**Kick-off: electric VTOL fixed-wing survey drone**

Our mapping crews work from forest clearings and farm tracks, without a runway. They need an unmanned aircraft that takes off vertically, then flies long survey lines on a wing. We will build 40 a year for our own fleet and partner operators.

**Flight**
- Take-off mass 75 kg, the limit of our permit; 15 kg of that is payload.
- 150 km per sortie at 100 km/h or more, plus 3 minutes of hover, landing with 20% charge. Batteries only.
- Limit load 3.8 g, as for normal-category light aircraft.
- Level touchdown at 1.5 m/s without permanent set.

**Field use**
- Span at most 5.5 m when rigged.
- Every piece fits a van bed of 2.4 x 1.3 m with its propellers on. Wing and tail go together without loose fasteners.
- -30 to +40 °C, drizzle, wet grass. Blades that turn during take-off and landing clear level ground by 200 mm.
- One person can cut all propulsion from outside the reach of the blades.

**Existing payloads**
- Sensor trays hang on 5 mm cross pins at 50 mm pitch, in two rows 208 mm apart.
- Six-pin M12 plug: 12 V at 5 A, trigger, time pulse and serial line.
- Cameras look straight down through a clear 100 mm opening.

**Cost**
- Airframe at most €15,000 each, without drives, batteries and avionics. We would rather lose a little performance than pay for days of skilled handwork on every aircraft.

Choice of processes and suppliers is open.

---

### What 75 kg asks for
Hover needs 75 × 9.81 = 736 N. For gusts I want about 1.6 times that. Sizes below are x aft from the nose and y out from the centre line.

| Way to fly 150 km | Result |
|---|---|
| Multirotor | 13.3 kW for 1.36 h is 18 kWh, or 75 kg of packs at 243 Wh/kg: the whole take-off mass |
| Wing, with lift rotors that tilt forward | A hover rotor of 330 mm pitch at 5,400 rpm advances 29.7 m/s, so it has almost no pull left at 100 km/h (27.8 m/s) |
| Wing, separate lift rotors and pushers | About 1.9 kg more for two pusher drives, but each propeller suits its job: **chosen** |

One pusher gives about 49 N at 110 km/h. I estimate the drag at 60 N, so there are two.

### Keeping rotor wash off the wing
Two booms, 1,580 mm apart, carry a 775 mm rotor at each end of their front part. The rotors stand at x = 210 and 1,612. In plan their discs pass 185 mm ahead of the wing and 30 mm behind it. Their centre is at x = 911; the centre of gravity should lie between 890 and 905. The rotors hang under the booms, so thrust pushes each motor into its mount. The pushers sit on the boom ends, and an inverted V tail ties the booms together.

### Drives

| Axis | Needs | Has |
|---|---|---|
| 4 lift rotors, direct | 184 N and 6.5 N m in hover; 298 N and 10.5 N m at full thrust | 9 N m rated, 13 peak |
| 2 pushers, direct | About 1.9 N m at the 30 N that each gives in cruise; 2.8 N m at 49 N | 2.5 N m rated, 4 peak |
| 2 ailerons | 572 Pa × 0.06 m² × 0.055 m × 0.5 = 0.9 N m | 2 N m rated, 4.5 peak |
| 2 ruddervators | 0.6 N m, worked the same way | as the ailerons |

Full thrust is 4 × 298 = 1,192 N, 1.6 times the weight. The motors' own sealed bearings carry the thrust. Servo arms and horns are both 24 mm long, so the linkage passes torque on one to one.

### A wing that comes apart for the van
A half wing in one piece with its boom would cover 2.4 x 2.2 m. I therefore split each side at y = 310 and 1,150. The boom stays bolted to the inner panel, so its power leads need no plug there. That piece is 2.18 x 1.15 m with its rotors parked.

Tubes carry the bending. At 3.8 g the root sees about 1,000 N m, with no relief counted for the booms' weight. The 39.9/34 mm spar has a section modulus of 2,950 mm³, so it bears 340 MPa. I expect about 600 MPa from a good carbon tube, and a proof load must confirm it. The spar slides 308 mm into a sleeve across the fuselage. The outer spar, 26/22 mm, goes 256 mm into the inner one. At that joint it takes 310 N m on 840 mm³, or 370 MPa, the highest stress in the wing's tubes.

A pin 133 mm behind the spar takes the wing's torque: 180 N m / 0.133 m = 1,350 N. Its socket is oblong along the chord, so pin and spar don't fight over position. A sprung plunger drops into the pin's groove, and its knob stands proud until the panel is home. The tail slides in on two tubes and is drawn tight by over-centre latches.

### Booms that stay stiff
A 298 N rotor 640 mm ahead of the front saddle gives 191 N m. At the saddle's dowel holes the 35/30 mm tube has 1,635 mm³ left, so it bears 117 MPa before stress concentration. High-modulus carbon, at 200 GPa, keeps the motor's deflection to about 5 mm.

### Skins within the price

| Skin | For | Against |
|---|---|---|
| Hand-laid carbon sandwich | Lighter; shrinks with the tubes | 27 skins × 40 aircraft = 1,080 lay-ups a year |
| Formed polycarbonate over tubes and foam | Minutes per skin | Heavier; shrinks far more than carbon |

The cost aim decides for polycarbonate. Foam under the wing skins stops them wrinkling: I estimate 13 MPa in the skin at 3.8 g, against 29 MPa to wrinkle.

From 20 to -30 °C polycarbonate shrinks 0.34% and carbon hardly at all. Two 20 mm blocks in each boom hold the shell to the tube's length. From a block to the motor beyond it is at most 317 mm, over which the shell moves 1.1 mm; the motor openings leave 3.5 mm round the bells.

### Materials and processes at 40 a year

| Pieces | Material | Process, and what it asks |
|---|---|---|
| 27 skins and large lids | Polycarbonate: 2 mm hull, 1.2 booms, 1 wing and tail | Thermoforming; open half shells, with strips lapping the seams of fuselage, booms and tail |
| Tips, small lids, ledges, feet, boom blocks | PA12 | Powder printing, no tools; hollows need holes to empty them |
| Wing cores | Rigid foam | Routing; grooves for tubes and ducts |
| Frames, ribs, floors | Birch plywood, 4 and 6 mm | Laser cutting; flat parts |
| Ailerons, ruddervators | Spruce | Routing; each has one constant section |
| Motor mounts, saddles, hardpoints, root arms | 7075-T6 | Milling |
| Wing arms, joint blocks, controller mounts, bulkheads | 6061-T6 | Milling |
| Landing bow | 7075-T6, 10 mm | Cutting, bending at R60 while soft, then hardening to T6 |
| Gear plate, clamp plates, tail joiner | 6061-T6 | Laser cutting |
| Bushes and sockets; wing pins | 6061-T6; stainless 303 | Turning |
| Payload rails | 6061-T6 channel | Sawing and drilling |
| Lamp windows | Clear resin | Resin printing, then polishing |

Motors, controllers, propellers, servos, tubes, packs, latches and avionics are bought.

### Landing on three points
One bent bar makes both front legs; a fin with a carbon post is the third. The front carries about 45 kg. At an estimated 25 N/mm a leg, 1.5 m/s gives 1.5 × √(22.7 × 25,000) = 1,130 N a foot. At the outer bolt hole, 250 mm inboard of the foot, that is 282 N m on 640 mm³, or 440 MPa, against a guaranteed yield of about 460. The bolts are staggered so that no section loses two holes.

### Power and leads
Four packs of 88.8 V and 17.5 Ah hold 6.2 kWh. They feed a fuse block, a contactor and a branch fuse box under the deck, all reached through the cargo door. Full power draws 445 A, or 111 A a pack on 150 A fuses. Leads run through the wing core's duct into the booms; blind-mate plugs close with the joints. A key switch on the right of the nose opens the contactor and leaves the avionics live.

### Building and servicing
1. Bond frames, floor, shelves and deck into the lower fuselage; bolt on the bow; close the top.
2. Thread ribs and hardpoints on the spars, add cores, then skins.
3. Bond and dowel motor mounts and saddles on the boom tubes, bond on the controller mounts, close the shells, screw in motors and controllers.
4. Bolt booms to inner wings and plug in the leads behind the boom panels.
5. Rig wings, then tail, then fit the propellers, which stay on from then.

Packs lift out through the front hatch. Motor screws and controllers lie behind screwed lids.

### Check against the brief

| Target | Verdict |
|---|---|
| 75 kg with 15 kg payload | **Missed.** Packs and drives weigh 33 kg, and the rest an estimated 32: about 10 kg is left. This is the price of plastic skins. About 5 kg must come off, most likely by carbon sandwich skins, which are still to be weighed and priced; the nose must be glass fibre instead, as carbon would blind the GNSS receiver and radar altimeter inside it. Would you pay for that handwork, or accept 10 kg of payload? |
| 150 km, 3 min hover, 20% left | To be flown: 60 N × 30.6 m/s / 0.75 × 1.36 h = 3.3 kWh, plus 0.7 for hover; 5.0 usable |
| 100 km/h | To be flown: 98 N of thrust against 60 N of drag at 110 km/h |
| 3.8 g | To be proof-loaded |
| 1.5 m/s touchdown | Not shown yet: 440 MPa in the bow is within 5% of yield on an estimated stiffness, which must first be worked out with the bolts' hold. The rear leg has no spring, so the load on its post and socket must be calculated too. Then both are drop-tested |
| Span 5.5 m | Met: 4.8 m |
| Van bed 2.4 x 1.3 m | Met: largest pieces 2.18 x 1.15 m and, for the tail, 2.07 x 1.0 m |
| No loose fasteners | Met: plungers and latches |
| -30 to +40 °C | **Missed for now.** Bonds at the wing's end ribs and cores have next to no margin in frost. Still to be worked out are joints, probably with a softer, thicker glue line, that hold 1.5 times limit load at -30 °C on paper; the wing may lose some stiffness. The first wing with them then gets a cold soak. The +40 °C end isn't shown either: it needs a heat sum for packs, motors and controllers in hover |
| Drizzle, wet grass | To be tested: gaskets on the top hatches, potted controllers and drain holes, but the boom vents are open, so the lead plugs behind them must be sealed types, still to be chosen |
| Blades 200 mm clear | Met: about 265 mm at the rear lift rotors. An upright pusher blade clears by only 95 mm, so during take-off and landing the autopilot keeps the pushers stopped below 5 m by the radar altimeter; the change to wing flight starts above that |
| Cut-off clear of blades | Met: the key lies about 305 mm clear of the nearest disc, and someone standing ahead of both front discs reaches 0.4 m aft to it |
| Payload fittings | Met: rails 208 mm apart with 5 mm holes at 50 mm pitch, six-pin M12 socket with 12 V at 5 A, trigger, time pulse and serial line, 100 mm window |
| €15,000 airframe | Not costed: materials, bought parts, tooling and hours must be added up before release. Formed skins, flat plywood, printed small parts and boom shells mostly shared left and right serve it |

The model that follows has neither the lighter skins nor the reworked wing joints. The joints, the open sums for landing, heat and cost, and the choice of sealed plugs hold up its release; so does the payload, until you accept 10 kg or lighter skins have taken off the 5 kg.

design.py (build123d, millimetres) builds the pieces and their assembly, and ends with product, the parts list, where each made piece names the folder of its shop programs. Part 1 of 4:

FILE: design.py
"""Twin-boom electric VTOL survey aircraft: 4.8 m span, 75 kg at take-off, four lift rotors and two pushers."""

import math
from bisect import bisect
from functools import cache
from itertools import accumulate

from build123d import *


# Sizes are in the aircraft's own frame: x aft from the nose, y to the right wing, z up from the front feet.
PITCH = 1.2  # it stands this much nose up
GEAR_X = 465
STANCE = Pos(GEAR_X - 8, 0, 0.5) * Rot(0, PITCH, 0) * Pos(-GEAR_X, 0, 0)

HULL_SKIN, SKIN, WING_SKIN = 2.0, 1.2, 1.0
WALL = {"fuselage": HULL_SKIN, "boom": SKIN, "tail boom": SKIN}
BOND = 0.1  # glue line
RIM = 0.75 * BOND  # a rim that is trimmed on the forming tool stands this far off its parting
BED = Pos(0, 0, BOND)  # fittings on the formed skins are bedded in sealant
SEAM = 0.5  # gap round lids and panels
SUNK = 4  # each half body runs on past its parting by this much
LAND = 1  # a printed piece that runs out on a boom's skin ends square at this thickness
PLY, RIB = 6, 4  # birch plywood
CLEAR = {3: 3.4, 4: 4.5, 5: 5.5, 6: 6.6}  # clearance holes
THREAD_PITCH = {3: 0.5, 4: 0.7, 5: 0.8, 6: 1, 8: 1, 10: 1, 12: 1}
LEAD_IN, CROSS_PIN = 0.5, 4  # the chamfer of a bore, and the dowels that locate and clock what is bonded on a tube
# A strip laps each seam of two half shells from inside: its body and its ends in x
STRIPS = {"Nose strip": ("fuselage", 90, 688), "Rear strip": ("fuselage", 1302, 1620), "Boom strip": ("boom", 205, 1700), "Tail boom strip": ("tail boom", 1880, 2415)}
STRIP_LAP, STRIP, NOSE_LAP = 10, 0.5, 12

# Rows of a sculpted body: x, half width, bottom, parting, top, fullness below and above (0.55 round, 1 nearly square), lean of the sides below and above.
FUSELAGE = [
    (0, 3.5, 349.5, 353, 356.5, 0.55, 0.55, 8, 8),
    (3, 10, 346.3, 353.3, 360.7, 0.55, 0.55, 12, 12),
    (12, 21, 340, 354.5, 369, 0.55, 0.55, 18, 18),
    (35, 44, 324, 358, 385, 0.55, 0.55, 22, 22),
    (75, 73, 300, 365, 407, 0.58, 0.55, 22, 24),
    (140, 103, 268, 378, 436, 0.64, 0.55, 18, 25),
    (230, 130, 241, 396, 466, 0.75, 0.55, 13, 26),
    (340, 151, 226, 416, 492, 0.86, 0.56, 9, 26),
    (480, 166, 222, 439, 512, 0.92, 0.58, 7, 28),
    (600, 173, 224, 456, 523, 0.95, 0.60, 6, 30),
    (710, 177, 225.5, 464, 529, 0.95, 0.60, 6, 30),
    (820, 178, 226, 464, 531, 0.95, 0.60, 6, 30),
    (1000, 177, 228, 464, 530, 0.95, 0.60, 6, 28),
    (1290, 159, 239, 464, 511, 0.95, 0.62, 6, 22),
    (1400, 143, 250, 445, 497, 0.90, 0.62, 6, 14),
    (1510, 118, 266, 417, 470, 0.82, 0.60, 6, 8),
    (1590, 86, 288, 392, 441, 0.70, 0.58, 5, 5),
    (1636, 52, 316, 378, 414, 0.60, 0.55, 5, 5),
    (1655, 22, 348, 373, 390, 0.55, 0.55, 8, 8),
    (1660, 3, 369, 372, 375, 0.55, 0.55, 8, 8),
]
BOOM_Y, TAIL_JOINT_X, BOOM_END_X = 790, 1760, 2455
MOTOR_X = {"front": 210, "rear": 1612}
BOOM = [
    (106, 2, 378, 380, 382, 0.55, 0.55, 6, 6),
    (108, 9, 373, 380, 387, 0.55, 0.55, 6, 6),
    (115, 20, 367, 380, 395, 0.58, 0.55, 5, 5),
    (133, 36, 360, 381, 406, 0.65, 0.55, 4, 4),
    (168, 54, 353, 383, 421, 0.85, 0.58, 3, 3),
    (210, 60, 350, 387, 432, 0.96, 0.64, 3, 3),
    (245, 54, 351, 391, 438, 0.96, 0.68, 3, 3),
    (278, 39, 354, 395, 442, 0.90, 0.76, 3, 3),
    (315, 32, 361, 399, 444, 0.90, 0.85, 3, 3),
    (400, 32, 373, 409, 448, 0.90, 0.88, 3, 3),
    (540, 32, 380, 415, 453, 0.90, 0.88, 3, 3),
    (730, 33, 382, 416, 458, 0.90, 0.88, 3, 3),
    (780, 34, 382, 416, 453, 0.94, 0.90, 3, 3),
    (820, 35, 382, 416, 444, 0.98, 0.92, 3, 3),
    (880, 35, 382, 416, 442, 0.98, 0.94, 3, 3),
    (1010, 35, 383, 416, 446, 0.98, 0.94, 3, 3),
    (1150, 33, 382, 416, 455, 0.92, 0.88, 3, 3),
    (1270, 32, 381, 415, 453, 0.90, 0.88, 3, 3),
    (1420, 32, 369, 411, 450, 0.90, 0.88, 3, 3),
    (1505, 33, 360, 408, 450, 0.90, 0.90, 3, 3),
    (1545, 41, 356, 407, 451, 0.92, 0.94, 3, 3),
    (1576, 56, 352, 406, 453, 0.98, 0.98, 3, 3),
    (1612, 61, 350, 406, 453, 0.98, 0.98, 3, 3),
    (1648, 56, 352, 406, 453, 0.98, 0.98, 3, 3),
    (1680, 41, 358, 407, 452, 0.90, 0.90, 3, 3),
    (1716, 35, 366, 409, 452, 0.80, 0.78, 3, 3),
    (1770, 35, 368, 410, 452, 0.72, 0.72, 3, 3),
]
PUSHER_Z, LATCH_Z = 393, 410
TAIL_PARTING = 1.4  # the tail boom's halves meet in a plane that falls by this many degrees
TAIL_BOOM = [
    (x, half, bottom, LATCH_Z - (x - TAIL_JOINT_X) * math.tan(math.radians(TAIL_PARTING)), top, below, above, 3, 3)
    for x, half, bottom, top, below, above in (
        (1750, 35, 368, 452, 0.72, 0.72),
        (1870, 35, 372, 449, 0.68, 0.70),
        (2010, 33, 384, 447, 0.60, 0.68),
        (2110, 35, 372, 445, 0.60, 0.64),
        (2230, 39, 355, 441, 0.66, 0.58),
        (2350, 41, 351, 437, 0.64, 0.57),
        (2465, 40, 353, 433, 0.56, 0.56),
    )
]

# Wing, in a frame on its chord plane. The section is a NACA four-digit one
WING_Z, THICK, CAMBER, TRAIL = 464, 0.13, 0.022, 1.25
ROOT_Y, JOINT_Y, TIP_Y, HALF_SPAN = 310, 1150, 2240, 2400
WING = [(ROOT_Y, 772, 1240), (TIP_Y, 815, 1048)]  # y, leading edge, trailing edge
# Root fairing: y, leading edge, trailing edge, thickness; and the line on which its trailing edge is trimmed: x, y, radius.
FAIRING = [(0, 670, 1294, 0.112), (110, 670, 1294, 0.116), (160, 705, 1283, 0.119), (200, 748, 1265, 0.124), (255, 768, 1250, 0.128), (ROOT_Y, 772, 1242.5, 0.129), (330, 772.4, 1240.5, 0.129)]
ROOT_EDGE = [(1237, 340, 2), (1246, 255, 400), (1262, 200, 300)]
ROOT_CORNER_X = 1279
# Upswept tip: y, leading edge, trailing edge, rise.
WING_TIP = [(*WING[1], 0), (2270, 818, 1046, 0.8), (2305, 830, 1044, 3), (2345, 862, 1046, 9), (2375, 930, 1058, 17), (2392, 1018, 1084, 23), (HALF_SPAN, 1096, 1112, 28)]
LENS_Y, LENS_DEPTH, LENS_FLANGE = (2253, 2291), 26, (9, 1.2)  # the lamp's window; its flange's width and thickness

# Tail: a panel's frame has y up its slope from the left boom, and z on its outer side.
TAIL_SLOPE, TAIL_ROOT_Z, TAIL_THICK = 29.2, 400, 0.12
TAIL_FRAME = Pos(0, -BOOM_Y, TAIL_ROOT_Z) * Rot(TAIL_SLOPE, 0, 0)
CUFF_TO, APEX_FROM, APEX_R, APEX_NOSE = 84, 775, 150, 2266
CUFF_BLEND = [(14, 1.45), (28, 1.25), (42, 1.1), (56, 1.03), (70, 1), (CUFF_TO, 1)]  # station, and how much thicker the section is there
CUFF_WALL, CUFF_NOSE = 2.6, 2  # its hollow stands back at the nose, where the spigot steps in
TAIL = [(0, 2128, 2430), (APEX_FROM, 2255, 2430)]

# Lids and panels lie flush on ledges that are bonded under the skin. Outlines are the corners of their right half: x, y, radius.
FRONT_HATCH = [(298, 118, 24), (520, 141, 600), (704, 144, 40)]
REAR_HATCH = [(1262, 120, 30), (1490, 88, 30)]
CHIN_PANEL = [(128, 30, 24), (168, 76, 70), (352, 114, 24)]
NOSE_PANEL = [(32, 26, 20), (100, 66, 44), (146, 36, 34)]
CONTROLLER_PANEL = [(2226, 30, 14), (2434, 30, 14)]
POD_LID = [(-46, 39, 18), (46, 39, 18)]  # from the motor's axis
NOSE_SCREWS = [(44, 20), (96, 52), (137, 0)]
CHIN_SCREWS = [(137, 0), (170, 62), (222, 78), (280, 90), (338, 99), (343, 36)]
CONTROLLER_SCREWS = [(x, 23) for x in range(2240, 2421, 60)]
LID_SCREWS = [(-34, 27), (34, 27)]
# Under each lift controller a panel gives access to its plugs, and lets air over its fins and on through the motor. From the motor's axis
INWARD = {"front": 1, "rear": -1}
BOOM_PANEL, BOOM_PANEL_SCREWS, BOOM_PANEL_OPENING = [(62, 26, 12), (260, 26, 12)], [(70, 12), (252, 12)], [(78, 21.5, 6), (244, 21.5, 6)]
POD_FLARE = (56, 116)  # where the boom widens into the pod, along the panel's ledge
FIN_WINDOW, BOOM_VENTS, BOOM_VENT = [(124, 19.5, 4), (216, 19.5, 4)], [(100, 0), (100, 10)], (34, 6)
DOOR_SCREWS = [(748, 314), (888, 332), (1036, 332), (1180, 322)]  # x, z
INSERT_HOLE, BOSS = 4, 8  # brass inserts
LEDGE = {"fuselage": 1.4, "boom": 2, "tail boom": 2}
HATCHES = ("Front hatch", "Rear hatch")
GASKET, GASKET_ROOM, GASKET_BAND = 3, 2, (4.5, 10.5)  # foam tape, squeezed by a third in a rebate of the hatch's ledge
VENTS, VENT = [(x, y) for x in (2298, 2392) for y in (0, 9)], (44, 4)  # air over the pusher's controller
# Hatch latches: x, y of the seam, and the way from the latch to the hatch.
FRONT_LATCHES = [(330, 121.3, 0.1, -1), (704, 0, -1, 0)]
REAR_LATCHES = [(1262, 0, 1, 0), (1450, 93.6, -0.14, -1)]
DOOR_LATCHES = [778, 1150]  # the rear pair
DOOR_STOP = (750, 1178, 414, 442)  # the ledge behind the door's top edge: x0, x1, z0, z1
LATCH_REACH, LATCH_PIN, LATCH_PIVOT, LATCH_OPEN = 7.5, 2.6, (-2.4, 1.8), 120  # hole and screw from the seam; the tongue's pin, x and z of its hinge, and its travel

# The cargo door and its screwed panel wrap under the belly: x of the ends, top, corner radius.
DOOR = ((697, 1232), 426, 70)
DOOR_PANEL = ((732, 1196), 343, 25)
PORT_X, PORT, GLASS, GLASS_Z = 930, 100, (110, 2), 233  # the camera's window
ROOT_NOTCH = [(862, 445, 8), (1045, 453, 8)]  # spars and cables pass into the wing
ROOT_PARTS = {"front": (700, 985), "rear": (985 + BOND, ROOT_CORNER_X)}  # the root's underside is printed in two
BOW_WINDOW = [(GEAR_X - 26, 126, 6), (GEAR_X + 26, 126, 6)]
ANTENNA_X, PITOT_HOLE_X, PITOT_Z = 867, 84, 296
SWITCH = (215, 88)  # the key switch, on the right of the nose: it is worked from ahead, clear of all six propellers

# Inside the fuselage
FRAMES = {"front": (372, 408), "middle": (694, 427), "rear": (1229, 427), "tail": (1500, 345)}  # x, top
FLOOR_Z, DECK_Z, SHELF_Z, LONGERON_Y = 253, 427, 345, 113
DECK_HALF, LOOM_Y, LOOM_Z, LOOM_LOW, GROMMET = 150, 129, 385, 335, 12
SHELVES = {"nose shelf": (78, FRAMES["front"][0]), "rear shelf": (FRAMES["rear"][0] + PLY, 1600)}
TAB_DEEP, LONGERON_END = 20, 1425
PACK, PACK_PITCH, STOP_HIGH, PAD, PAD_X = (296, 53, 194), 55, 60, (44, 210, 6), (412, 560, 656)
PACK_Z = FLOOR_Z + PLY + PAD[2]
PACK_X = FRAMES["middle"][0] - PLY - PAD[2] - 2 * BOND - PACK[0] / 2  # a foam pad on the rear stop takes up the packs' scatter
PACK_SOCKET, PACK_HANDLE = (126, 36, 32, 16), (-12, 72, 20, 14)  # x, length, width, height; x0, x1, width, height
STRAP_X, STRAP = (506, 623), (25, 1.2)
BOW_BOLTS, BOW_SINK = [(GEAR_X - 12, 40), (GEAR_X + 12, 70)], 13.5  # staggered, so that no section has two holes
GEAR_PLATE = (54, PAD[1], 5)
RAIL, RAIL_X, RAIL_Y, RAIL_BOLTS = (20, 15, 2), (740, 1190), 104, (800, 1130)
BOARD, BOARD_X, BOARD_HOLES, BOARD_LIFT = (100, 110, 1.6), 1400, (46, 51), 10
PORTS = {"left converter": (-10, -48), "right converter": (-10, 48), "left wing": (-42, -33), "right wing": (-42, 33), "autopilot": (-43, -11), "throttles": (-43, 9)}  # the board's plugs
PORTS |= {"payload": (-26, -12), "coil": (-26, 2), "battery": (-26, 15), "key": (42, 0), "radio": (42, 24), "air data": (18, -48), "GNSS": (18, 48)}
# The power gear hangs under the deck, where fuses, terminals and screws face the open cargo door: x, y, size.
POWER = {"Fuse block": (780, 0, (56, 136, 40)), "Contactor": (866, -20, (60, 44, 46)), "Branch fuse box": (964, 0, (84, 136, 36))}
FOOT_PLATE, T_NUT, POWER_Z, TRUNK = (12, 4), 5.5, 407, 11  # its feet stand out and are thick; the trunk leads are 35 mm2
PACK_DROP_X, RISER_X, RISER_Y, SMALL_RISER, PAYLOAD_SOCKET = 720, 942, 89, (834, 56), (1080, -36)  # where leads pass through the deck
# Bought units: what they stand on (1) or hang under (-1), x, y, size, and half the pitch of their four tapped holes.
UNITS = {
    "Autopilot": ("deck", 1, 1170, 0, (90, 60, 28), (36, 22)),
    "Converter": ("rear shelf", 1, 1292, 70, (80, 56, 24), (32, 20)),
    "Radio": ("rear shelf", 1, 1292, 0, (56, 76, 22), (20, 30)),
    "GNSS receiver": ("nose shelf", 1, 112, 0, (52, 52, 18), (16, 16)),
    "Air data unit": ("nose shelf", -1, 186, 0, (44, 34, 16), (16, 11)),
    "Altimeter": ("nose shelf", -1, 280, 0, (70, 54, 20), (28, 20)),
}
DAMPER = 8

# Undercarriage
BOW, BOW_TIP, BOW_R, BOW_KNEE, BOW_ANGLE, BOW_LEG = (45, 10), 22, 60, 77, 48, 285  # the plate's rolling direction runs along the bar
BOW_EDGE = 0.4  # its cut edges are chamfered
FOOT_Y, FOOT = 320, [(0, 17, 26), (8, 13, 22), (16, 9, 14)]  # z, half width, half length
FIN = [(304, 1440, 1613, 30), (250, 1458, 1610, 28), (52, 1545, 1611, 22), (20, 1554, 1608, 20)]  # z, front, back, thickness
SHOE_Z, FIN_POST, FIN_POST_LONG = 52, (18, 14), 298
ON_POST = Pos(1566, 0, 42) * Rot(0, -7, 0)  # the post's foot; it leans forward within the fin

# Spars, plugs and ribs
SPAR_X, REAR_X, SPAR_Z = 895, 1028, 6.5
SLEEVE, SPAR, OUTER_SPAR, REAR_TUBE = (46, 40), (39.9, 34), (26, 22), (16, 14)  # carbon tubes, outside and inside
OUTER_SPAR_IN, BUSH = 256, 30
TIP_SPAR, TIP_SPAR_SPAN = (21.9, 20), (1790, 2150)  # bonded into the outer spar
# On each side of the root joint an arm takes the wing's torque, 180 N m at 3.8 g, from the spar to the pin: y, thickness, bores, and the ring round the spar.
TORQUE_ARMS = {"Root arm": (ROOT_Y - PLY - BOND - 8, 8, SLEEVE[0], 22, 52), "Wing arm": (ROOT_Y + SEAM + PLY + BOND, 15, SPAR[0], REAR_TUBE[0], 50)}
ARM_EYE = 36
SOCKET, WING_PIN, LOCK_FROM = (22, 36), (10, 32), 21
PIN_FLOAT, GROOVE, PLUNGER = 0.5, (6, 5.4), (8, 5)  # the socket is oblong along the chord; the groove's diameter and width; the plunger's thread and pin
PLUG, ROOT_PLUG, PLUG_R, PLUG_X = (36, 14, 18), (62, 22, 30), 4, 958
# The leads in the inner wing: their lane in x, diameter and colour.
RED, BLACK, GREY = "red rubber", "black rubber", "grey rubber"
LEADS = {"front plus": (926, 6, RED), "front minus": (933, 6, BLACK), "front signal": (939, 4, GREY), "tail signal": (945, 5, GREY), "tail plus": (951, 4.5, RED), "tail minus": (956, 4.5, BLACK)}
LEADS |= {"rear signal": (962, 4, GREY), "rear minus": (968, 6, BLACK), "rear plus": (975, 6, RED), "outer signal": (982, 5, GREY)}
LEAD_Z = 4.5
# Each panel is filled by an upper and a lower core of rigid foam: its span, and its cable duct (x0, x1, z0, z1).
CORES = {"inner": ((345, 1110), (921, 989, -4, 15)), "outer": ((1175, TIP_Y - PLY - BOND), (936, 956, 0, 10))}
CORE_NOSE, CORE_SHORT, SERVO_BAY, POCKET_R = 3.5, 56, 15, 5.5  # its nose is blunt, for a bead of glue behind the skins' seam
RIBS = {"Root rib": (ROOT_Y - PLY, PLY), "Inner root rib": (ROOT_Y + SEAM, PLY), "Inner end rib": (JOINT_Y - PLY, PLY), "Outer root rib": (JOINT_Y + SEAM, PLY), "Tip rib": (TIP_Y - PLY, PLY)}
OUTER_SPAR_END, OUTER_REAR_END = 1890, 1430
TIP_PEGS, TIP_PEG, LEAD_X, LEAD_HOLE = (860, 960), 10, 942, 8
TAIL_RIBS = {"Tail rib 1": (290, RIB), "Tail rib 2": (560, RIB)}
TAIL_SPAR, TAIL_SPAR_AT, TAIL_SPAR_SPAN, SPIGOT = (12, 10), 0.2, (24, 800), 8
JOINER, JOINER_X, JOINER_SCREWS, JOINER_SEAT = (56, 44, 5), 2322, (16, 13), 7
STROBE_X, STROBE_S, STROBE, STROBE_STUD = 2322, 798, (50, 11), 16  # its stud's place, its size, and the stud's distance from its middle

# Control surfaces: span, the servo's station, half thickness at the hinge, hinge stations and travel. Ailerons
SURFACES = {"wing": ((JOINT_Y + SEAM, TIP_Y), 1560, 8.6, (1230, 1520, 1850, 2160), 20), "tail": ((CUFF_TO + BOND, APEX_FROM), 430, 7.4, (150, 400, 700), 25)}
HINGE_AHEAD, LIP, WEB_AHEAD, END_GAP = 55, 4, 10, 1.5
HINGE_SHANK, HINGE_POCKET, POCKET_DEEP, HINGE_LONG = 4, 11, 3.5, 22
SERVO_AHEAD, ARM, HORN_PEG = 88, 24, (5, 17)
SERVO, SERVO_MIDDLE, SERVO_TOP, SERVO_TAB, SERVO_HOLES = (40, 20, 38), 10, -5.5, -19, (24, 5)
COVER_X, COVER_Y, COVER_SCREW, SERVO_FRAME = (-120, -38), (-88, 22), 7, 3.5
CLEVIS, CLEVIS_PIN = (6, 20), 2

# Inside the booms
TUBE_Z, BOOM_TUBE, TAIL_TUBE, TAIL_TUBE_IN = 417, (35, 30), (25, 21), 200  # high-modulus tubes, 200 GPa
SADDLE_X, SADDLE_Y, SADDLE, EAR_Z, HARDPOINT_Z, HARDPOINT = (850, 998), 23.5, 20, (414, 434), 452, 10
BOLT_SEAT, CONTROLLER_TAP = 10.5, 9
FORMERS = {"Former 1": ("boom", 490), "Former 2": ("boom", 680), "Former 3": ("boom", 1130), "Former 4": ("boom", 1275), "Tail former": ("tail boom", 1990)}
ANCHORS, ANCHOR = ("Former 1", "Former 4"), 20  # these two are long blocks, which hold the polycarbonate shell to the tube's length in frost and sun
MOUNT_Z, MOUNT_PLATE, COLLAR_X, COLLAR_R = 392, 6.5, (58, 92), 20.5
MOTOR_SCREWS, CONTROLLER, CONTROLLER_FROM, CONTROLLER_HOLES = (15, 26), (80, 36, 19), 58, ((66, 14), (84, 14))
CONTROLLER_BACK, LEAD_CLAMP, LEAD_SLOT = 72, (10, 36, 7), (20.5, 4.8)  # a lift controller stands back from its motor, to leave room for the plugs of the phase leads
PUSHER_CONTROLLER_X, PUSHER_SCREWS, TAIL_COLLAR_R = 2420, (9, 15), 17.5
BULKHEAD, BULKHEAD_COLLAR, LEAD_EXIT = 5, (16.5, 28), 25  # the collar's radius and length; a motor's leads leave its base this far from the shaft
JOINT_BLOCK, JOINT_PLUG_Z, ROOT_BLOCK_X = 24, 386, (2174, 2210)
BOOM_WINDOW = [(SADDLE_X[0] - 12, 29.2, 6), (SADDLE_X[1] + 12, 29.2, 6)]
PYLON, TOOLING_HOLES = [(786, 31.5, 24), (1072, 31.5, 24)], (815, 1045)  # the pylon covers the holes
DRAINS = {"fuselage": (400, 660, 1262, 1420), "door": (715, 1214), "boom": (600, 1210), "tail boom": (1900, 2190)}
# Tail joint: flats on both sides take the latches.
LATCH_Y, LATCH_FLAT, LATCH_DRAFT, LATCH_SCREW = 26, (1732, 1840), 3, (12, 7)
LATCH_TAPS = [(LATCH_Z - LATCH_SCREW[1], 9), (LATCH_Z + LATCH_SCREW[1], 13)]  # z, depth; the upper pair runs into the tube's seat

# Drives
LIFT_MOTOR, LIFT_BASE, LIFT_HUB, MOTOR_HOLE = (96, 40), 70, (32, 25), 103
PUSHER_MOTOR, PUSHER_HUB = (80, 45), (32, 27)
ROTOR_D, ROTOR_PITCH, ROTOR_HUB = 775, 330, 12
PROPELLER_D, PROPELLER_PITCH, PROPELLER_HUB = 508, 380, 17
SHAFT, PILOT, HUB_CIRCLE, HUB_FLANGE, CLAMP_PLATE = 15, 10, 23, 7, 3
PARKED = {"front": 6, "rear": 1, "left": 25, "right": 6}  # degrees at which the blades stand


# ---------------------------------------------------------------- plain helpers
def block(x0, x1, y0, y1, z0, z1):
    return Solid.make_box(x1 - x0, y1 - y0, z1 - z0, Plane((x0, y0, z0)))


def rod(d, a, b):
    a, b = Vector(a), Vector(b)
    return Solid.make_cylinder(d / 2, (b - a).length, Plane(a, z_dir=b - a))


def rounded(corners, grow=0.0):
    """A face from its corners (x, y, radius), grown all round."""
    with BuildSketch() as sketch:
        with BuildLine():
            FilletPolyline(*[c[:2] for c in corners], radius=[c[2] for c in corners], close=True)
        make_face()
        if grow:
            offset(amount=grow)
    face = sketch.face()
    return face if face.normal_at().Z > 0 else -face


def plan(half, grow=0.0, x=0):
    """An upright prism on an outline that is symmetric about y = 0."""
    corners = [(x + a, b, r) for a, b, r in half]
    return upright(corners + [(a, -b, r) for a, b, r in corners[::-1]], grow)


def upright(corners, grow=0.0):
    return Solid.extrude(Pos(0, 0, -100) * rounded(corners, grow), (0, 0, 900))


def across(corners, grow=0.0, half=400):
    """A prism along y on an outline (x, z, radius)."""
    return Solid.extrude(Plane.XZ.offset(half) * rounded(corners, grow), (0, 2 * half, 0))


def pairs(points):
    """Each point (x, y, ...) with its mirror image; one on the centre line stands once."""
    return [(p[0], s * p[1], *p[2:]) for p in points for s in ((-1, 1) if p[1] else (1,))]


def mirrored(place):
    """The place on the other side, for a piece that is symmetric about its own XZ plane or is mirrored in it."""
    flip = lambda v: Vector(v.X, -v.Y, v.Z)
    plane = Plane(place)
    return Plane(flip(plane.origin), flip(plane.x_dir), flip(plane.z_dir)).location


def handed(shape, flip):
    return mirror(shape, Plane.XZ) if flip else shape


def either_hand(make):
    """The piece is drawn once, and flip gives its mirror image."""
    drawn = cache(make)
    return lambda *args, flip=False: handed(drawn(*args), flip)


def four(x, y):
    return [(a * x, b * y) for a in (-1, 1) for b in (-1, 1)]


def solve(rising, goal, low=0.0, high=1.0):
    """Where a rising function reaches a value."""
    for _ in range(30):
        low, high = ((low + high) / 2, high) if rising((low + high) / 2) < goal else (low, (low + high) / 2)
    return low


def spot(body, start, way, x_dir=(1, 0, 0)):
    """Where a ray first meets a body: a place whose z is the outward normal."""
    point, normal = min(body.find_intersection_points(Axis(start, way)), key=lambda hit: (hit[0] - Vector(start)).length)
    normal = normal if normal.dot(Vector(way)) < 0 else -normal
    return Plane(point, Vector(x_dir) - normal * normal.dot(Vector(x_dir)), normal).location


def tube_seat(place, d, long, ends=(-1, 1)):
    """A bore about a place's z, half its length each way, with a lead-in at its ends."""
    end = lambda way: [(d + 2 * LEAD_IN * (way in ends), way * long / 2), (d, way * (long / 2 - LEAD_IN))][: 1 + (way in ends)]
    return place * turned((0, -long / 2), *end(-1), *end(1)[::-1], (0, long / 2))


def bores(places, d, depth=6):
    return [place * rod(d, (0, 0, 3), (0, 0, -depth)) for place in places]


# ---------------------------------------------------------------- sculpted bodies
def blend(rows):
    """A function of 0 to 1 that runs smoothly through the rows and never overshoots them."""
    steps = [math.hypot(b[0] - a[0], *(v - u for u, v in zip(a[1:3], b[1:3]))) ** 0.6 for a, b in zip(rows, rows[1:])]
    knots = [0, *accumulate(steps)]
    rates = [[(v - u) / h for u, v in zip(a, b)] for a, b, h in zip(rows, rows[1:], steps)]
    slopes = [rates[0], *([2 * p * q / (p + q) if p * q > 0 else 0 for p, q in zip(a, b)] for a, b in zip(rates, rates[1:])), rates[-1]]

    @cache
    def row(s):
        k = min(max(bisect(knots, s * knots[-1]) - 1, 0), len(steps) - 1)
        h = steps[k]
        t = (s * knots[-1] - knots[k]) / h
        return [(1 + 2 * t) * (1 - t) ** 2 * a + t * (1 - t) ** 2 * h * p + t * t * (3 - 2 * t) * b + t * t * (t - 1) * h * q for a, b, p, q in zip(rows[k], rows[k + 1], slopes[k], slopes[k + 1])]

    return row


def station(row, x):
    """Where, from 0 to 1, the blended rows pass x."""
    return solve(lambda s: row(s)[0], x)


def arch(row, side):
    """The surface of a body's upper (1) or lower (-1) half: s runs along it, u from rim (-1) over the crown to rim (1)."""

    def point(s, u):
        x, half, bottom, mid, top, *shape = row(s)
        full, lean = shape[side > 0], math.tan(math.radians(shape[2 + (side > 0)]))
        high = (top - mid if side > 0 else mid - bottom) + SUNK
        foot = half + SUNK * lean
        knee = max(foot - lean * full * high, 0.5 * foot)
        t = abs(u)
        y = 3 * t * (1 - t) ** 2 * full * knee + 3 * t * t * (1 - t) * knee + t**3 * foot
        z = (1 - t) ** 3 * high + 3 * t * (1 - t) ** 2 * high + 3 * t * t * (1 - t) * full * high
        return Vector(x, math.copysign(y, u), mid + side * (z - SUNK))

    return point


def under(point, s, u, depth, turn):
    """The point that lies depth under a surface; turn is 1 or -1, by the surface's hand."""
    if not depth:
        return point(s, u)
    e = 1e-4
    normal = (point(s + e, u) - point(s - e, u)).cross(point(s, u + e) - point(s, u - e)).normalized()
    return point(s, u) - normal * (depth * turn)


def ring(points, *corners):
    """A closed section: one spline through the points, and straight lines back by the corners."""
    back = [points[-1], *corners, points[0]]
    return Wire([Edge.make_spline(points, parameters=list(range(len(points)))), *(Edge.make_line(a, b) for a, b in zip(back, back[1:]))])


# Each body: its rows, the number of sections, and where it is cut off in x.
HULLS = {
    "fuselage": (blend(FUSELAGE), 44, (-20, 1680)),
    "boom": (blend(BOOM), 66, (86, TAIL_JOINT_X)),
    "tail boom": (blend(TAIL_BOOM), 16, (TAIL_JOINT_X + SEAM, BOOM_END_X)),
}


@cache
def half_body(name, side, depth=0.0, reach=1):
    """The upper (1) or lower (-1) half of a sculpted body, depth under its outside; a reach over 1 runs on further past the parting."""
    row, count, _ = HULLS[name]
    sections = []
    first, last = (2, count - 3) if depth > 2.4 and name != "tail boom" else (0, count)  # ledges keep clear of the tips
    for k in (first, first + 0.2, first + 0.5, *range(first + 1, last), last - 0.5, last - 0.2, last):  # close sections keep the ends from rippling
        points = [under(arch(row, side), k / count, reach * u / 8, depth, side) for u in range(-8, 9)]
        sections.append(ring([Vector(points[8].X, p.Y, p.Z) for p in points] if k in (first, last) else points))
    return Solid.make_loft(sections)


@cache
def beyond(name, side, lift=BOND / 2, past=0, half=ROOT_Y):
    """All that lies on one side of a body's parting, from lift off it, and between the body's ends."""
    row, count, (first, last) = HULLS[name]
    if name == "tail boom":  # its ends are square to its parting
        ends = first - TAIL_JOINT_X - past + 1.1 * (side < 0), last - TAIL_JOINT_X + past - 1.1 * (side > 0)
        return Pos(TAIL_JOINT_X, 0, LATCH_Z) * Rot(0, TAIL_PARTING, 0) * block(*ends, -half, half, *sorted((side * lift, side * 400)))
    line = [Vector(row(k / count / 2)[0], -half, row(k / count / 2)[3] + side * lift) for k in range(2 * count + 1)]
    line = [line[0], *(p for p in line if line[0].X + 8 < p.X < line[-1].X - 8), line[-1]]
    out = Vector(20 + past, 0, 0)
    far = [Vector(p.X, p.Y, WING_Z + side * 400) for p in (line[-1] + out, line[0] - out)]
    rim = Wire([Edge.make_spline(line), *Wire.make_polygon([line[-1], line[-1] + out, *far, line[0] - out, line[0]], close=False).edges()])
    return Solid.extrude(Face(rim), (0, 2 * half, 0)) & block(first - past, last + past, -2 * half, 2 * half, -500, 1500)


def hull(name, side, x, u, depth):
    """The point at x that lies depth under a half body's outside."""
    row = HULLS[name][0]
    near = under(arch(row, side), station(row, x), u, depth, side)
    return under(arch(row, side), station(row, 2 * x - near.X), u, depth, side)


def half_width(x, z, depth):
    """Of the lower fuselage."""
    return hull("fuselage", -1, x, solve(lambda u: hull("fuselage", -1, x, u, depth).Z, z), depth).Y


def feather_edge(side, depth, y, x0, x1):
    """A prism along y from the line where the boom, depth under its outside, is 2 y wide, to its tube: it takes a feather edge off square."""
    stations = [x0 + (x1 - x0) * k / 12 for k in range(13)]
    line = [Vector(x, -50, hull("boom", side, x, solve(lambda u: hull("boom", side, x, u, depth).Y, y), depth).Z) for x in stations]
    return Solid.extrude(Face(ring(line, Vector(x1, -50, TUBE_Z), Vector(x0, -50, TUBE_Z))), (0, 100, 0))


def inner_section(name, x0, x1, gap=1.5 * BOND):
    """What fits inside a body between two stations, as a face with y across and z up."""
    halves = []
    for side in (1, -1):
        both = [[hull(name, side, x, side * 0.88 * k / 10, WALL[name] + gap) for x in (x0, x1)] for k in range(-10, 11)]
        halves.append([Vector(min(a.Y, b.Y, key=abs), side * min(side * a.Z, side * b.Z)) for a, b in both])
    (top, bottom), spline = halves, lambda points: Edge.make_spline(points, parameters=list(range(len(points))))
    return facing_up(Wire([spline(top), Edge.make_line(top[-1], bottom[0]), spline(bottom), Edge.make_line(bottom[-1], top[0])]))


@either_hand
def make_strip(strip):
    """Half of it is bonded into the lower shell, and the upper shell is bonded over the other half."""
    name, x0, x1 = STRIPS[strip]
    row, count, _ = HULLS[name]
    sections = []
    for x in (x0, *(x for x in (row(k / count / 2)[0] for k in range(2 * count)) if x0 + 5 < x < x1 - 5), x1):
        parting = row(station(row, x))[3]
        seats = [Plane(spot(half_body(name, side, WALL[name] + BOND), (x, 200, parting + side * h), IN)) for side in (-1, 1) for h in (2, STRIP_LAP)[::side]]
        sections.append(Wire.make_polygon([*(seat.origin for seat in seats), *(seat.origin - Vector(0, STRIP / seat.z_dir.Y) for seat in seats[::-1])]))
    with BuildPart() as part:
        add(Solid.make_loft(sections))
    return part.part


def strip_notches(name, x):
    """What a former leaves free for the strips, as faces with y across and z up."""
    row = HULLS[name][0]
    _, half, _, parting, *_ = row(station(row, x))
    return [Pos(hand * (half - SKIN - STRIP - 2.5 + 10), parting + STRIP_LAP + 1 - 20) * Face.make_rect(20, 40) for hand in (-1, 1)]


def facing_up(wire):
    face = Face(wire)
    return face if face.normal_at().Z > 0 else -face


def foil(f, thick, camber, side):
    """Height of a section's upper (1) or lower (-1) face over its chord line at the share f of the chord, in chords."""
    half = 5 * thick * (0.2969 * math.sqrt(f) - 0.126 * f - 0.3516 * f**2 + 0.2843 * f**3 - 0.1036 * f**4)
    return side * half + camber * 4 * f * (1 - f)


def wing_face(row, side, camber=CAMBER):
    """The upper or lower surface of a wing: s runs along the span, u from the nose (0) to the trailing edge (1); under 0 it runs on past the chord plane."""

    def point(s, u):
        y, nose, tail, thick = row(s)
        chord, f = tail - nose, u * u
        if u < 0:
            return Vector(nose + 0.06 * thick * chord * u, y, side * 1.4845 * thick * chord * u)
        return Vector(nose + f * chord + 0.06 * thick * chord * u * (1 - u) ** 4, y, chord * foil(f, thick, camber, side) + side * TRAIL * f)

    return point


def straight(rows, thick):
    """The rows of a straight tapered panel, as a function of y."""
    (y0, *a), (y1, *b) = rows
    return lambda y: (y, *(p + (q - p) * (y - y0) / (y1 - y0) for p, q in zip(a, b)), thick)


def foil_points(point, s, depth, side):
    """Half a section, from under the nose to behind the trailing edge."""
    return [under(point, s, 0.054 * k, depth, -side) for k in range(-2, 21)]


wing_row, tail_row = straight(WING, THICK), straight(TAIL, TAIL_THICK)
fairing_row = blend([(-r[0], *r[1:]) for r in FAIRING[:0:-1]] + FAIRING)
PANELS = {"wing": (wing_row, CAMBER), "tail": (tail_row, 0)}


@cache
def half_panel(name, side, y0, y1, depth=0.0):
    """The upper or lower half of a wing or tail panel between two stations, depth under its outside."""
    row, camber = PANELS[name]
    halves = [[Vector(p.X, y, p.Z) for p in foil_points(wing_face(row, side, camber), y, depth, side)] for y in (y0, y1)]
    return Solid.make_loft([ring(points) for points in halves], ruled=True)


@cache
def half_fairing(side, depth=0.0):
    """The wing's root, which swells into the fuselage, from beyond one wing's seam to beyond the other's."""
    row, count = fairing_row, 24
    sections = []
    for k in range(count + 1):
        points = [Vector(p.X, p.Y if 0 < k < count else row(k / count)[0], p.Z + WING_Z) for p in foil_points(wing_face(row, side), k / count, depth, side)]
        sections.append(ring(points))
    return Solid.make_loft(sections)


def skin_z(name, side, x, y, depth=0.0):
    """Height of a panel's upper or lower face over its chord plane."""
    point = wing_face(PANELS[name][0], side, PANELS[name][1])
    return under(point, y, solve(lambda u: under(point, y, u, depth, -side).X, x), depth, -side).Z


def rib_section(name, y, end_x, depth=WING_SKIN + 1.5 * BOND):
    """What fits inside a panel at a station and ahead of end_x, as a face with x aft and z up."""
    halves = []
    for side in (1, -1):
        point = wing_face(PANELS[name][0], side, PANELS[name][1])
        last = solve(lambda u: under(point, y, u, depth, -side).X, end_x)
        halves.append([Vector(p.X, p.Z) for p in (under(point, y, last * k / 16, depth, -side) for k in range(1, 17))])
    nose = Vector(PANELS[name][0](y)[1] + depth, 0)
    return facing_up(ring([*halves[0][::-1], nose, *halves[1]]))


def whole_section(nose, chord, thick, camber, depth=0.0, end=1.0):
    """A closed section in the XZ plane, depth under the outside, to the share end of the chord."""
    halves = [[under(wing_face(lambda y: (y, nose, nose + chord, thick), side, camber), 0, math.sqrt(end) * k / 12, depth, -side) for k in range(1, 13)] for side in (1, -1)]
    return ring([*halves[0][::-1], Vector(nose + depth, 0, 0), *halves[1]])


# ---------------------------------------------------------------- lids, their ledges, and where their screws sit
def top_spot(name, side, x, y, x_dir=(1, 0, 0)):
    return spot(half_body(name, side), (x, y, WING_Z + side * 400), (0, 0, -side), x_dir)


def plumb_spot(name, side, x, y=0):
    return Pos(top_spot(name, side, x, y).position) * Rot(90 - 90 * side, 0, 0)


def drains(name):
    return [(plumb_spot("fuselage" if name == "door" else name, -1, x), CLEAR[4]) for x in DRAINS[name]]


def flank_spot(x, z, hand, x_dir=(1, 0, 0)):
    return spot(half_body("fuselage", -1), (x, hand * 400, z), (0, -hand, 0), x_dir)


# Each lid: its body, the half that it lies in, outline, shift along x, screws, and how far its ledge reaches out and in.
LIDS = {
    "Front hatch": ("fuselage", 1, FRONT_HATCH, 0, [], (6, 12)),
    "Rear hatch": ("fuselage", 1, REAR_HATCH, 0, [], (6, 12)),
    "Chin panel": ("fuselage", -1, CHIN_PANEL, 0, CHIN_SCREWS, (6, 16)),
    "Nose panel": ("fuselage", 1, NOSE_PANEL, 0, NOSE_SCREWS, (5, 16)),
    "Front pod lid": ("boom", 1, POD_LID, MOTOR_X["front"], LID_SCREWS, (4, 6)),
    "Rear pod lid": ("boom", 1, POD_LID, MOTOR_X["rear"], LID_SCREWS, (8, 6)),
    "Controller panel": ("tail boom", -1, CONTROLLER_PANEL, 0, CONTROLLER_SCREWS, (4, 11)),
}
BOOM_PANELS = {f"{end.capitalize()} boom panel": end for end in MOTOR_X}


def from_motor(end, points):
    """Points that are measured from a lift motor's axis toward the wing, in the order of x."""
    return sorted((MOTOR_X[end] + INWARD[end] * x, *rest) for x, *rest in points)


LIDS |= {lid: ("boom", -1, from_motor(end, BOOM_PANEL), 0, from_motor(end, BOOM_PANEL_SCREWS), (3, 0)) for lid, end in BOOM_PANELS.items()}
FORMED_LIDS = ("Front hatch", "Rear hatch", "Chin panel")
# The long ledges are printed in parts, each within a box: x0, x1, y0, y1.
LEDGE_PARTS = {"Front hatch": [(*x, *y) for x in ((0, 500), (500 + BOND, 800)) for y in ((-200, 8), (8 + BOND, 200))]}
LEDGE_PARTS |= dict.fromkeys(("Door panel", "Cargo door"), [(*x, *y) for x in ((0, 964), (964 + BOND, 1300)) for y in ((-200, 0), (0, 200))])
LEDGE_PARTS |= dict.fromkeys(("Rear hatch", "Chin panel"), [(0, 1600, -200, 8), (0, 1600, 8 + BOND, 200)])


def lid_outline(lid, grow=0.0):
    return plan(LIDS[lid][2], grow, LIDS[lid][3])


def ledge_opening(lid):
    if "pod" in lid:
        return plan([(-25, 33, 8), (25, 33, 8)], 0, LIDS[lid][3])
    if lid in BOOM_PANELS:
        return plan(from_motor(BOOM_PANELS[lid], BOOM_PANEL_OPENING))
    return lid_outline(lid, -LIDS[lid][5][1])


@cache
def lid_screws(lid):
    if lid not in LIDS:
        return [flank_spot(x, z, hand) for x, z in DOOR_SCREWS for hand in (-1, 1) if lid == "Door panel"]
    name, side, _, x0, screws, _ = LIDS[lid]
    return [top_spot(name, side, x0 + x, y) for x, y in pairs(screws)]


@cache
def latch_seats(lid):
    """Each latch stands on the seam, with its x toward the hatch."""
    if lid == "Cargo door":
        return [flank_spot(x, DOOR[1], hand, (0, 0, -1)) for x in DOOR_LATCHES for hand in (-1, 1)]
    rows = {"Front hatch": FRONT_LATCHES, "Rear hatch": REAR_LATCHES}.get(lid, [])
    return [top_spot("fuselage", 1, x, y, (dx, dy * math.copysign(1, y), 0)) for x, y, dx, dy in pairs(rows)]


def latch_pins(lid):
    return [seat * Pos(LATCH_REACH, 0, 0) for seat in latch_seats(lid)]


def latch_screws(lid):
    return [seat * Pos(-LATCH_REACH, 0, 0) for seat in latch_seats(lid)]


def lid_holes(lid):
    return [(p, CLEAR[3]) for p in (*lid_screws(lid), *latch_pins(lid))]


def ledge_seats(lid):
    """The tops of the inserts."""
    return [p * Pos(0, 0, -(WALL[LIDS[lid][0]] if lid in LIDS else HULL_SKIN) - 0.8) for p in (*lid_screws(lid), *latch_screws(lid))]


def ledge_names(lid):
    return [f"{lid} ledge {k + 1}" for k in range(len(LEDGE_PARTS[lid]))] if lid in LEDGE_PARTS else [f"{lid} ledge"]


def drilled(holes):
    """Holes through a skin: a place on the outside, and a diameter."""
    return [place * rod(d, (0, 0, 1 + d / 2), (0, 0, -4 - d / 2)) for place, d in holes]


def make_lid(lid):
    body, side = LIDS[lid][:2]
    with BuildPart() as part:
        add(lid_outline(lid) - beyond(body, -side, -1, 20))
        add(half_body(body, side, WALL[body]), mode=Mode.SUBTRACT)
        add(half_body(body, side), mode=Mode.INTERSECT)
        add(drilled(lid_holes(lid)), mode=Mode.SUBTRACT)
        if lid == "Controller panel":
            with BuildSketch():
                with Locations(*pairs(VENTS)):
                    SlotOverall(*VENT)
            extrude(amount=LATCH_Z, mode=Mode.SUBTRACT)
        if lid in BOOM_PANELS:
            with BuildSketch():
                with Locations(*pairs(from_motor(BOOM_PANELS[lid], BOOM_VENTS))):
                    SlotOverall(*BOOM_VENT)
            extrude(amount=LATCH_Z, mode=Mode.SUBTRACT)
            add(plan(from_motor(BOOM_PANELS[lid], FIN_WINDOW)), mode=Mode.SUBTRACT)
    return part.part


@cache
def whole_ledge(lid):
    if lid in LIDS:
        body, side, _, _, _, (out, _) = LIDS[lid]
        short = 23 if body == "tail boom" or lid in BOOM_PANELS else 1  # it ends this far short of the parting
        outline, openings = lid_outline(lid, out), [beyond(body, -side, -short, 20), ledge_opening(lid)]
    elif lid == "Cargo door":
        body, side, outline, openings = "fuselage", -1, block(*DOOR_STOP[:2], -200, 200, *DOOR_STOP[2:]), []
    else:  # only on the door's flanks
        body, side, outline, openings = "fuselage", -1, wrapped(DOOR_PANEL, 10), [wrapped(DOOR_PANEL, -22), block(0, 1300, -200, 200, 0, 285)]
    with BuildPart() as part:
        add(outline - openings if openings else outline)
        add(half_body(body, side, WALL[body] + BOND), mode=Mode.INTERSECT)
        add(half_body(body, side, WALL[body] + BOND + LEDGE[body] + GASKET_ROOM * (lid in HATCHES)), mode=Mode.SUBTRACT)
        if lid in HATCHES:
            add((lid_outline(lid, 0.5 - GASKET_BAND[0]) & block(0, 2000, -200, 200, 380, 700)) - half_body(body, side, WALL[body] + GASKET_ROOM), mode=Mode.SUBTRACT)
        if lid in BOOM_PANELS:
            flare = sorted(MOTOR_X[BOOM_PANELS[lid]] + INWARD[BOOM_PANELS[lid]] * x for x in POD_FLARE)
            add(feather_edge(side, WALL[body] + BOND + LEDGE[body], BOOM_PANEL[0][1] + out - LAND, *flare), mode=Mode.SUBTRACT)
        add([p * rod(BOSS, (0, 0, 0), (0, 0, -4.6)) for p in ledge_seats(lid)])
        add(bores(ledge_seats(lid), INSERT_HOLE), mode=Mode.SUBTRACT)
    return part.part


def make_ledge(lid, number=None):
    """The frame under a lid's seam, with bosses for brass inserts"""
    return whole_ledge(lid) & block(*LEDGE_PARTS[lid][number - 1], 0, 700) if number else whole_ledge(lid)


def make_gasket(lid):
    """Drawn at its free height; the latches' pins stand on it, so it shuts their holes too."""
    with BuildPart() as gasket:
        add(half_body("fuselage", 1, HULL_SKIN + GASKET_ROOM - GASKET))
        add(lid_outline(lid, -GASKET_BAND[0]), mode=Mode.INTERSECT)
        add([half_body("fuselage", 1, HULL_SKIN + GASKET_ROOM), lid_outline(lid, -GASKET_BAND[1])], mode=Mode.SUBTRACT)
    return gasket.part


# ---------------------------------------------------------------- fuselage shells
@cache
def fuselage_form(side, depth):
    """Half the fuselage, depth under its outside; the upper half carries the wing's root."""
    return half_body("fuselage", 1, depth) + half_fairing(1, depth) if side > 0 else half_body("fuselage", -1, depth)


def behind_root(hand):
    """What is trimmed off behind the root's trailing edge."""
    flank = lambda x: fairing_free(x) + 0.6
    corners = [*ROOT_EDGE, (ROOT_CORNER_X, flank(ROOT_CORNER_X), 4), (1330, flank(1330), 4), (1330, 340, 2)]
    return upright([(x, hand * y, r) for x, y, r in corners])


def fairing_free(x):
    """Half the fuselage's width on its parting."""
    row = HULLS["fuselage"][0]
    return row(station(row, x))[1]


def wrapped(outline, grow=0.0):
    (x0, x1), z, r = outline
    return across([(x0, 150, 2), (x1, 150, 2), (x1, z, r), (x0, z, r)], grow)


def windows(name, side):
    """The routed openings of a half body, as upright prisms."""
    lids = [lid_outline(lid, SEAM) for lid, entry in LIDS.items() if entry[:2] == (name, side)]
    others = {("fuselage", -1): lambda: [plan(BOW_WINDOW)], ("boom", 1): lambda: [plan(BOOM_WINDOW)], ("boom", -1): lambda: [rod(MOTOR_HOLE, (x, 0, 0), (x, 0, 700)) for x in MOTOR_X.values()]}
    return lids + others.get((name, side), list)()


@cache
def fuselage_holes(side):
    if side > 0:
        screws = [(p, CLEAR[3]) for p in (*latch_screws("Front hatch"), *latch_screws("Rear hatch"))]
        return [*screws, (top_spot("fuselage", 1, ANTENNA_X, 0), 10.2), (top_spot("fuselage", 1, *SWITCH), 12.2)]
    screws = [(p, CLEAR[3]) for p in latch_screws("Cargo door")]
    post = Plane(ON_POST)
    return [*screws, (Plane(spot(half_body("fuselage", -1), post.origin, post.z_dir).position, z_dir=-post.z_dir).location, FIN_POST[0] + 0.25), (top_spot("fuselage", -1, PITOT_HOLE_X, 0), 12), *drains("fuselage")]


def root_notch():
    return across([*ROOT_NOTCH, *((x, 500, 2) for x, _, _ in ROOT_NOTCH[::-1])])


def make_fuselage(side):
    cuts = [behind_root(1), behind_root(-1)] if side > 0 else [wrapped(DOOR, SEAM / 2), root_notch()]
    with BuildPart() as shell:
        add(fuselage_form(side, 0.0))
        add(beyond("fuselage", side), mode=Mode.INTERSECT)
        add(fuselage_form(side, HULL_SKIN), mode=Mode.SUBTRACT)
        add([*windows("fuselage", side), *cuts, *drilled(fuselage_holes(side))], mode=Mode.SUBTRACT)
    return shell.part


def door_holes():
    return [(p, CLEAR[3]) for p in latch_pins("Cargo door")] + drains("door")


def make_cargo_door():
    with BuildPart() as door:
        add(half_body("fuselage", -1))
        add(wrapped(DOOR, -SEAM / 2), mode=Mode.INTERSECT)
        add([half_body("fuselage", -1, HULL_SKIN), wrapped(DOOR_PANEL, SEAM), *drilled(door_holes())], mode=Mode.SUBTRACT)
    return door.part


def camera_port():
    return rod(PORT, (PORT_X, 0, 0), (PORT_X, 0, 300))


def make_window_ring():
    """Bonded into the door's panel; the glass is bonded into its rebate"""
    with BuildPart() as part:
        add(rod(GLASS[0] + 14, (PORT_X, 0, 200), (PORT_X, 0, GLASS_Z + GLASS[1])))
        add(half_body("fuselage", -1, HULL_SKIN + BOND), mode=Mode.INTERSECT)
        add([camera_port(), rod(GLASS[0] + 0.6, (PORT_X, 0, GLASS_Z), (PORT_X, 0, 300))], mode=Mode.SUBTRACT)
    return part.part


def make_door_panel():
    with BuildPart() as panel:
        add(half_body("fuselage", -1))
        add(wrapped(DOOR_PANEL), mode=Mode.INTERSECT)
        add([half_body("fuselage", -1, HULL_SKIN), camera_port(), *drilled((p, CLEAR[3]) for p in lid_screws("Door panel"))], mode=Mode.SUBTRACT)
    return panel.part


def lock_hole(y):
    """For the plunger that locks a wing pin."""
    return Pos(REAR_X, y - LOCK_FROM, skin_z("wing", -1, REAR_X, y - LOCK_FROM)) * Rot(180, 0, 0), PLUNGER[0] + 1

@either_hand
def make_root_underside(end):
    """It butts on the fuselage's flank."""
    lock, d = lock_hole(ROOT_Y)
    with BuildPart() as part:
        add(half_fairing(-1))
        add(block(*ROOT_PARTS[end], 140, ROOT_Y, 400, WING_Z - BOND / 2), mode=Mode.INTERSECT)
        add(half_fairing(-1, HULL_SKIN), mode=Mode.SUBTRACT)
        add(half_body("fuselage", -1, -BOND), mode=Mode.SUBTRACT)
        add([behind_root(1), *drilled([(Pos(0, 0, WING_Z) * lock, d)])], mode=Mode.SUBTRACT)
    return part.part


# ---------------------------------------------------------------- boom shells
def latch_flats(side, depth):
    """Flats on both sides of the tail joint, which run out in ramps."""
    (x0, x1), y = LATCH_FLAT, LATCH_Y - depth
    face = lambda z, y: Wire.make_polygon([(x0 - 0.3 * depth, y, z), (x1 + 0.3 * depth, y, z), (x1 + 0.3 * depth + 30, y + 20, z), (x0 - 0.3 * depth - 30, y + 20, z)])
    flat = Solid.make_loft([face(LATCH_Z + side * h, y - h * math.tan(math.radians(LATCH_DRAFT))) for h in (-20, 60)], ruled=True)
    return [flat, flat.mirror(Plane.XZ)]


@cache
def boom_form(name, side, depth):
    return half_body(name, side, depth) - latch_flats(side, depth)


def latch_screw_seats(way, sides=(-1, 1)):
    """The screws of the keepers (-1) ahead of the tail joint, or of the latches (1) behind it."""
    return [Pos(TAIL_JOINT_X + way * LATCH_SCREW[0] + SEAM * (way > 0), hand * (LATCH_Y + BOND), LATCH_Z + side * LATCH_SCREW[1]) * Rot(-hand * 90, 0, 0) for hand in (-1, 1) for side in sides]


def tail_spar(s):
    """A place on the tail spar's axis, in the tail panel's frame, with z up the spar."""
    at = lambda s: Vector(tail_row(s)[1] + TAIL_SPAR_AT * (tail_row(s)[2] - tail_row(s)[1]), s, 0)
    return Plane(at(s), (0, 0, 1), at(s + 1) - at(s)).location


IN_LEFT_BOOM = Pos(0, BOOM_Y, 0) * TAIL_FRAME
TAIL_LEAD_X, TAIL_LEAD_PITCH = 2300, 18
APEX_LEAD_X = TAIL_LEAD_X + TAIL_LEAD_PITCH  # clear of the spar, which sweeps back


@cache
def boom_holes(name, side):
    holes = [(p, CLEAR[3]) for p in latch_screw_seats(-1 if name == "boom" else 1, [side])]
    if side < 0:
        holes += drains(name)
    if (name, side) == ("boom", -1):
        holes += [(plumb_spot(name, side, x, y), BOLT_SEAT) for x, y in pairs([(x, SADDLE_Y) for x in SADDLE_X])]
    if (name, side) == ("boom", 1):
        holes += [(plumb_spot(name, side, x), CLEAR[4]) for x in TOOLING_HOLES]
    if (name, side) == ("tail boom", 1):  # the left one: the tail's spar and the servo's lead go in on the inboard side
        for axis, d in ((tail_spar(100), TAIL_SPAR[0] + 0.2), (Pos(TAIL_LEAD_X, 100, 0) * Rot(-90, 0, 0), LEAD_HOLE)):
            plane = Plane(IN_LEFT_BOOM * axis)
            holes.append((Plane(spot(half_body(name, side), plane.origin, -plane.z_dir).position, z_dir=plane.z_dir).location, d))
    return holes


@either_hand
def make_boom_shell(name, side):
    with BuildPart() as shell:
        add(boom_form(name, side, 0.0))
        add(beyond(name, side) if name == "boom" else beyond(name, side, RIM), mode=Mode.INTERSECT)
        add(boom_form(name, side, SKIN), mode=Mode.SUBTRACT)
        add([*windows(name, side), *drilled(boom_holes(name, side))], mode=Mode.SUBTRACT)
    return shell.part


# ---------------------------------------------------------------- wing and tail skins
def hinge_point(name, y):
    (y0, y1), row = SURFACES[name][0], PANELS[name][0]
    ends = [Vector(x, at, (skin_z(name, 1, x, at) + skin_z(name, -1, x, at)) / 2) for at in (y0, y1) for x in [row(at)[2] - HINGE_AHEAD]]
    return ends[0] + (ends[1] - ends[0]) * ((y - y0) / (y1 - y0))


@cache
def hinge_frame(name, y=None):
    """On a control surface's hinge, at the servo unless y is given: x aft, y toward the servo's cover, z along the span."""
    y = SURFACES[name][1] if y is None else y
    along = (hinge_point(name, y + 1) - hinge_point(name, y)).normalized()
    return Plane(hinge_point(name, y), Vector(along.Y, -along.X, 0), along).location


def cover_outline(name, grow=0.0, r=9):
    (x0, x1), (z0, z1) = COVER_X, COVER_Y
    return hinge_frame(name) * across([(x0, z0, r), (x1, z0, r), (x1, z1, r), (x0, z1, r)], grow, 60)


# Each skinned panel: the surface that it is a part of, its span, and how far ahead of the trailing edge it ends.
SKINS = {"inner": ("wing", (ROOT_Y + SEAM, JOINT_Y), 0), "outer": ("wing", SURFACES["wing"][0], HINGE_AHEAD + LIP), "tail": ("tail", SURFACES["tail"][0], HINGE_AHEAD + LIP)}


def skin_form(panel, side, depth):
    name, (y0, y1), _ = SKINS[panel]
    return half_panel(name, side, y0 - 20, y1 + 20, depth)


def skin_edge(panel, past=0):
    """The two ends of a skin's rear edge."""
    name, (y0, y1), ahead = SKINS[panel]
    return [(PANELS[name][0](y)[2] - ahead, y) for y in (y0 - past, y1 + past)]


def skin_holes(panel, side):
    return [lock_hole(JOINT_Y)] if (panel, side) == ("inner", -1) else []


def skin_windows(panel, side):
    if side > 0:
        return []
    if panel == "inner":
        return [upright([(x, BOOM_Y + hand * y, r) for hand in (1, -1) for x, y, r in BOOM_WINDOW[::hand]])]
    return [cover_outline(SKINS[panel][0], SEAM)]


@either_hand
def make_skin(panel, side):
    root, tip = skin_edge(panel)
    with BuildPart() as skin:
        with BuildSketch(Plane.XY.offset(side * RIM)):
            Polygon((0, root[1]), root, tip, (0, tip[1]), align=None)
        extrude(amount=side * 80)
        add(skin_form(panel, side, 0.0), mode=Mode.INTERSECT)
        add([skin_form(panel, side, WING_SKIN), *skin_windows(panel, side), *drilled(skin_holes(panel, side))], mode=Mode.SUBTRACT)
    return skin.part


# ---------------------------------------------------------------- inside the fuselage
def across_at(x):
    """A sketch plane across the aircraft: y to the right, z up."""
    return Plane((x, 0, 0), (0, 1, 0), (1, 0, 0))


def cut_holes(points, d):
    return [Pos(*p) * Face(Wire.make_circle(d / 2)) for p in points]


def make_frame(which):
    x, top = FRAMES[which]
    keel = hull("fuselage", -1, x, 0, HULL_SKIN).Z
    with BuildPart() as frame:
        with BuildSketch(across_at(x)):
            add(inner_section("fuselage", x, x + PLY))
            with Locations((0, top)):
                Rectangle(400, 300, align=(Align.CENTER, Align.MIN), mode=Mode.SUBTRACT)
            with Locations((0, (keel + top) / 2 + 8)):
                RectangleRounded(*((110, 36, 17) if which == "tail" else (180, top - keel - 76, 30)), mode=Mode.SUBTRACT)
            if which != "tail":
                add(cut_holes([(hand * LOOM_Y, z) for hand in (-1, 1) for z in (LOOM_Z, LOOM_LOW)], GROMMET), mode=Mode.SUBTRACT)
            if which in ("front", "middle"):
                with Locations(*pairs_across(LONGERON_Y + PLY / 2, top)):
                    Rectangle(PLY + 2 * BOND, 2 * TAB_DEEP, mode=Mode.SUBTRACT)
        extrude(amount=PLY)
    return frame.part


def pairs_across(y, z):
    return [(-y, z), (y, z)]


def shelf_outline(x0, x1, z):
    """What fits in the lower fuselage at a height."""
    flank = [Vector(x, half_width(x, z, HULL_SKIN + 2 * BOND)) for x in (x0 + (x1 - x0) * k / 12 for k in range(13))]
    other = [Vector(p.X, -p.Y) for p in flank]
    return facing_up(Wire([Edge.make_spline(flank), Edge.make_line(flank[-1], other[-1]), Edge.make_spline(other), Edge.make_line(other[0], flank[0])]))


def make_battery_floor():
    with BuildPart() as floor:
        with BuildSketch(Plane.XY.offset(FLOOR_Z)):
            add(shelf_outline(FRAMES["front"][0] + PLY + BOND, FRAMES["middle"][0] - BOND, FLOOR_Z))
            with Locations(*pairs([(x, LONGERON_Y - 3) for x in STRAP_X])):
                RectangleRounded(STRAP[0] + 4, 6, 1.5, mode=Mode.SUBTRACT)
            with Locations(*pairs([(608, 32), (608, 76)])):
                Circle(17, mode=Mode.SUBTRACT)
            add(cut_holes(pairs(BOW_BOLTS), CLEAR[6]), mode=Mode.SUBTRACT)
        extrude(amount=PLY)
    return floor.part


def make_gear_plate():
    """Bonded on the floor: it takes the heads of the bow's bolts and spreads their pull."""
    with BuildPart() as plate:
        with BuildSketch(Plane.XY.offset(FLOOR_Z + PLY)):
            with Locations((GEAR_X, 0)):
                RectangleRounded(*GEAR_PLATE[:2], 8)
            add(cut_holes([(GEAR_X, 0)], 34), mode=Mode.SUBTRACT)
        extrude(amount=GEAR_PLATE[2])
        with Locations(*[(x, y, FLOOR_Z + PLY + GEAR_PLATE[2]) for x, y in pairs(BOW_BOLTS)]):
            CounterSinkHole(CLEAR[6] / 2, BOW_SINK / 2, counter_sink_angle=90)
    return plate.part


def make_battery_stop():
    """One stands at each end of the packs, between the longerons."""
    with BuildPart() as stop:
        with BuildSketch(across_at(0)) as outline:
            Rectangle(2 * (LONGERON_Y - BOND), STOP_HIGH, align=(Align.CENTER, Align.MIN))
            chamfer(outline.vertices().group_by(Axis.Y)[0], 14)
            with Locations(*[(k * PACK_PITCH / 2, STOP_HIGH / 2) for k in (-3, -1, 1, 3)]):
                Circle(16, mode=Mode.SUBTRACT)
        extrude(amount=PLY / 2, both=True)
    return stop.part


def unit_screws(shelf):
    """The screws of the units on a shelf: x, y, and the side that the unit is on."""
    return [(x + dx, y + dy, side) for on, side, x0, y0, _, pitch in UNITS.values() if on == shelf for x, y in pairs([(x0, y0)] if y0 > 20 else []) or [(x0, y0)] for dx, dy in four(*pitch)]
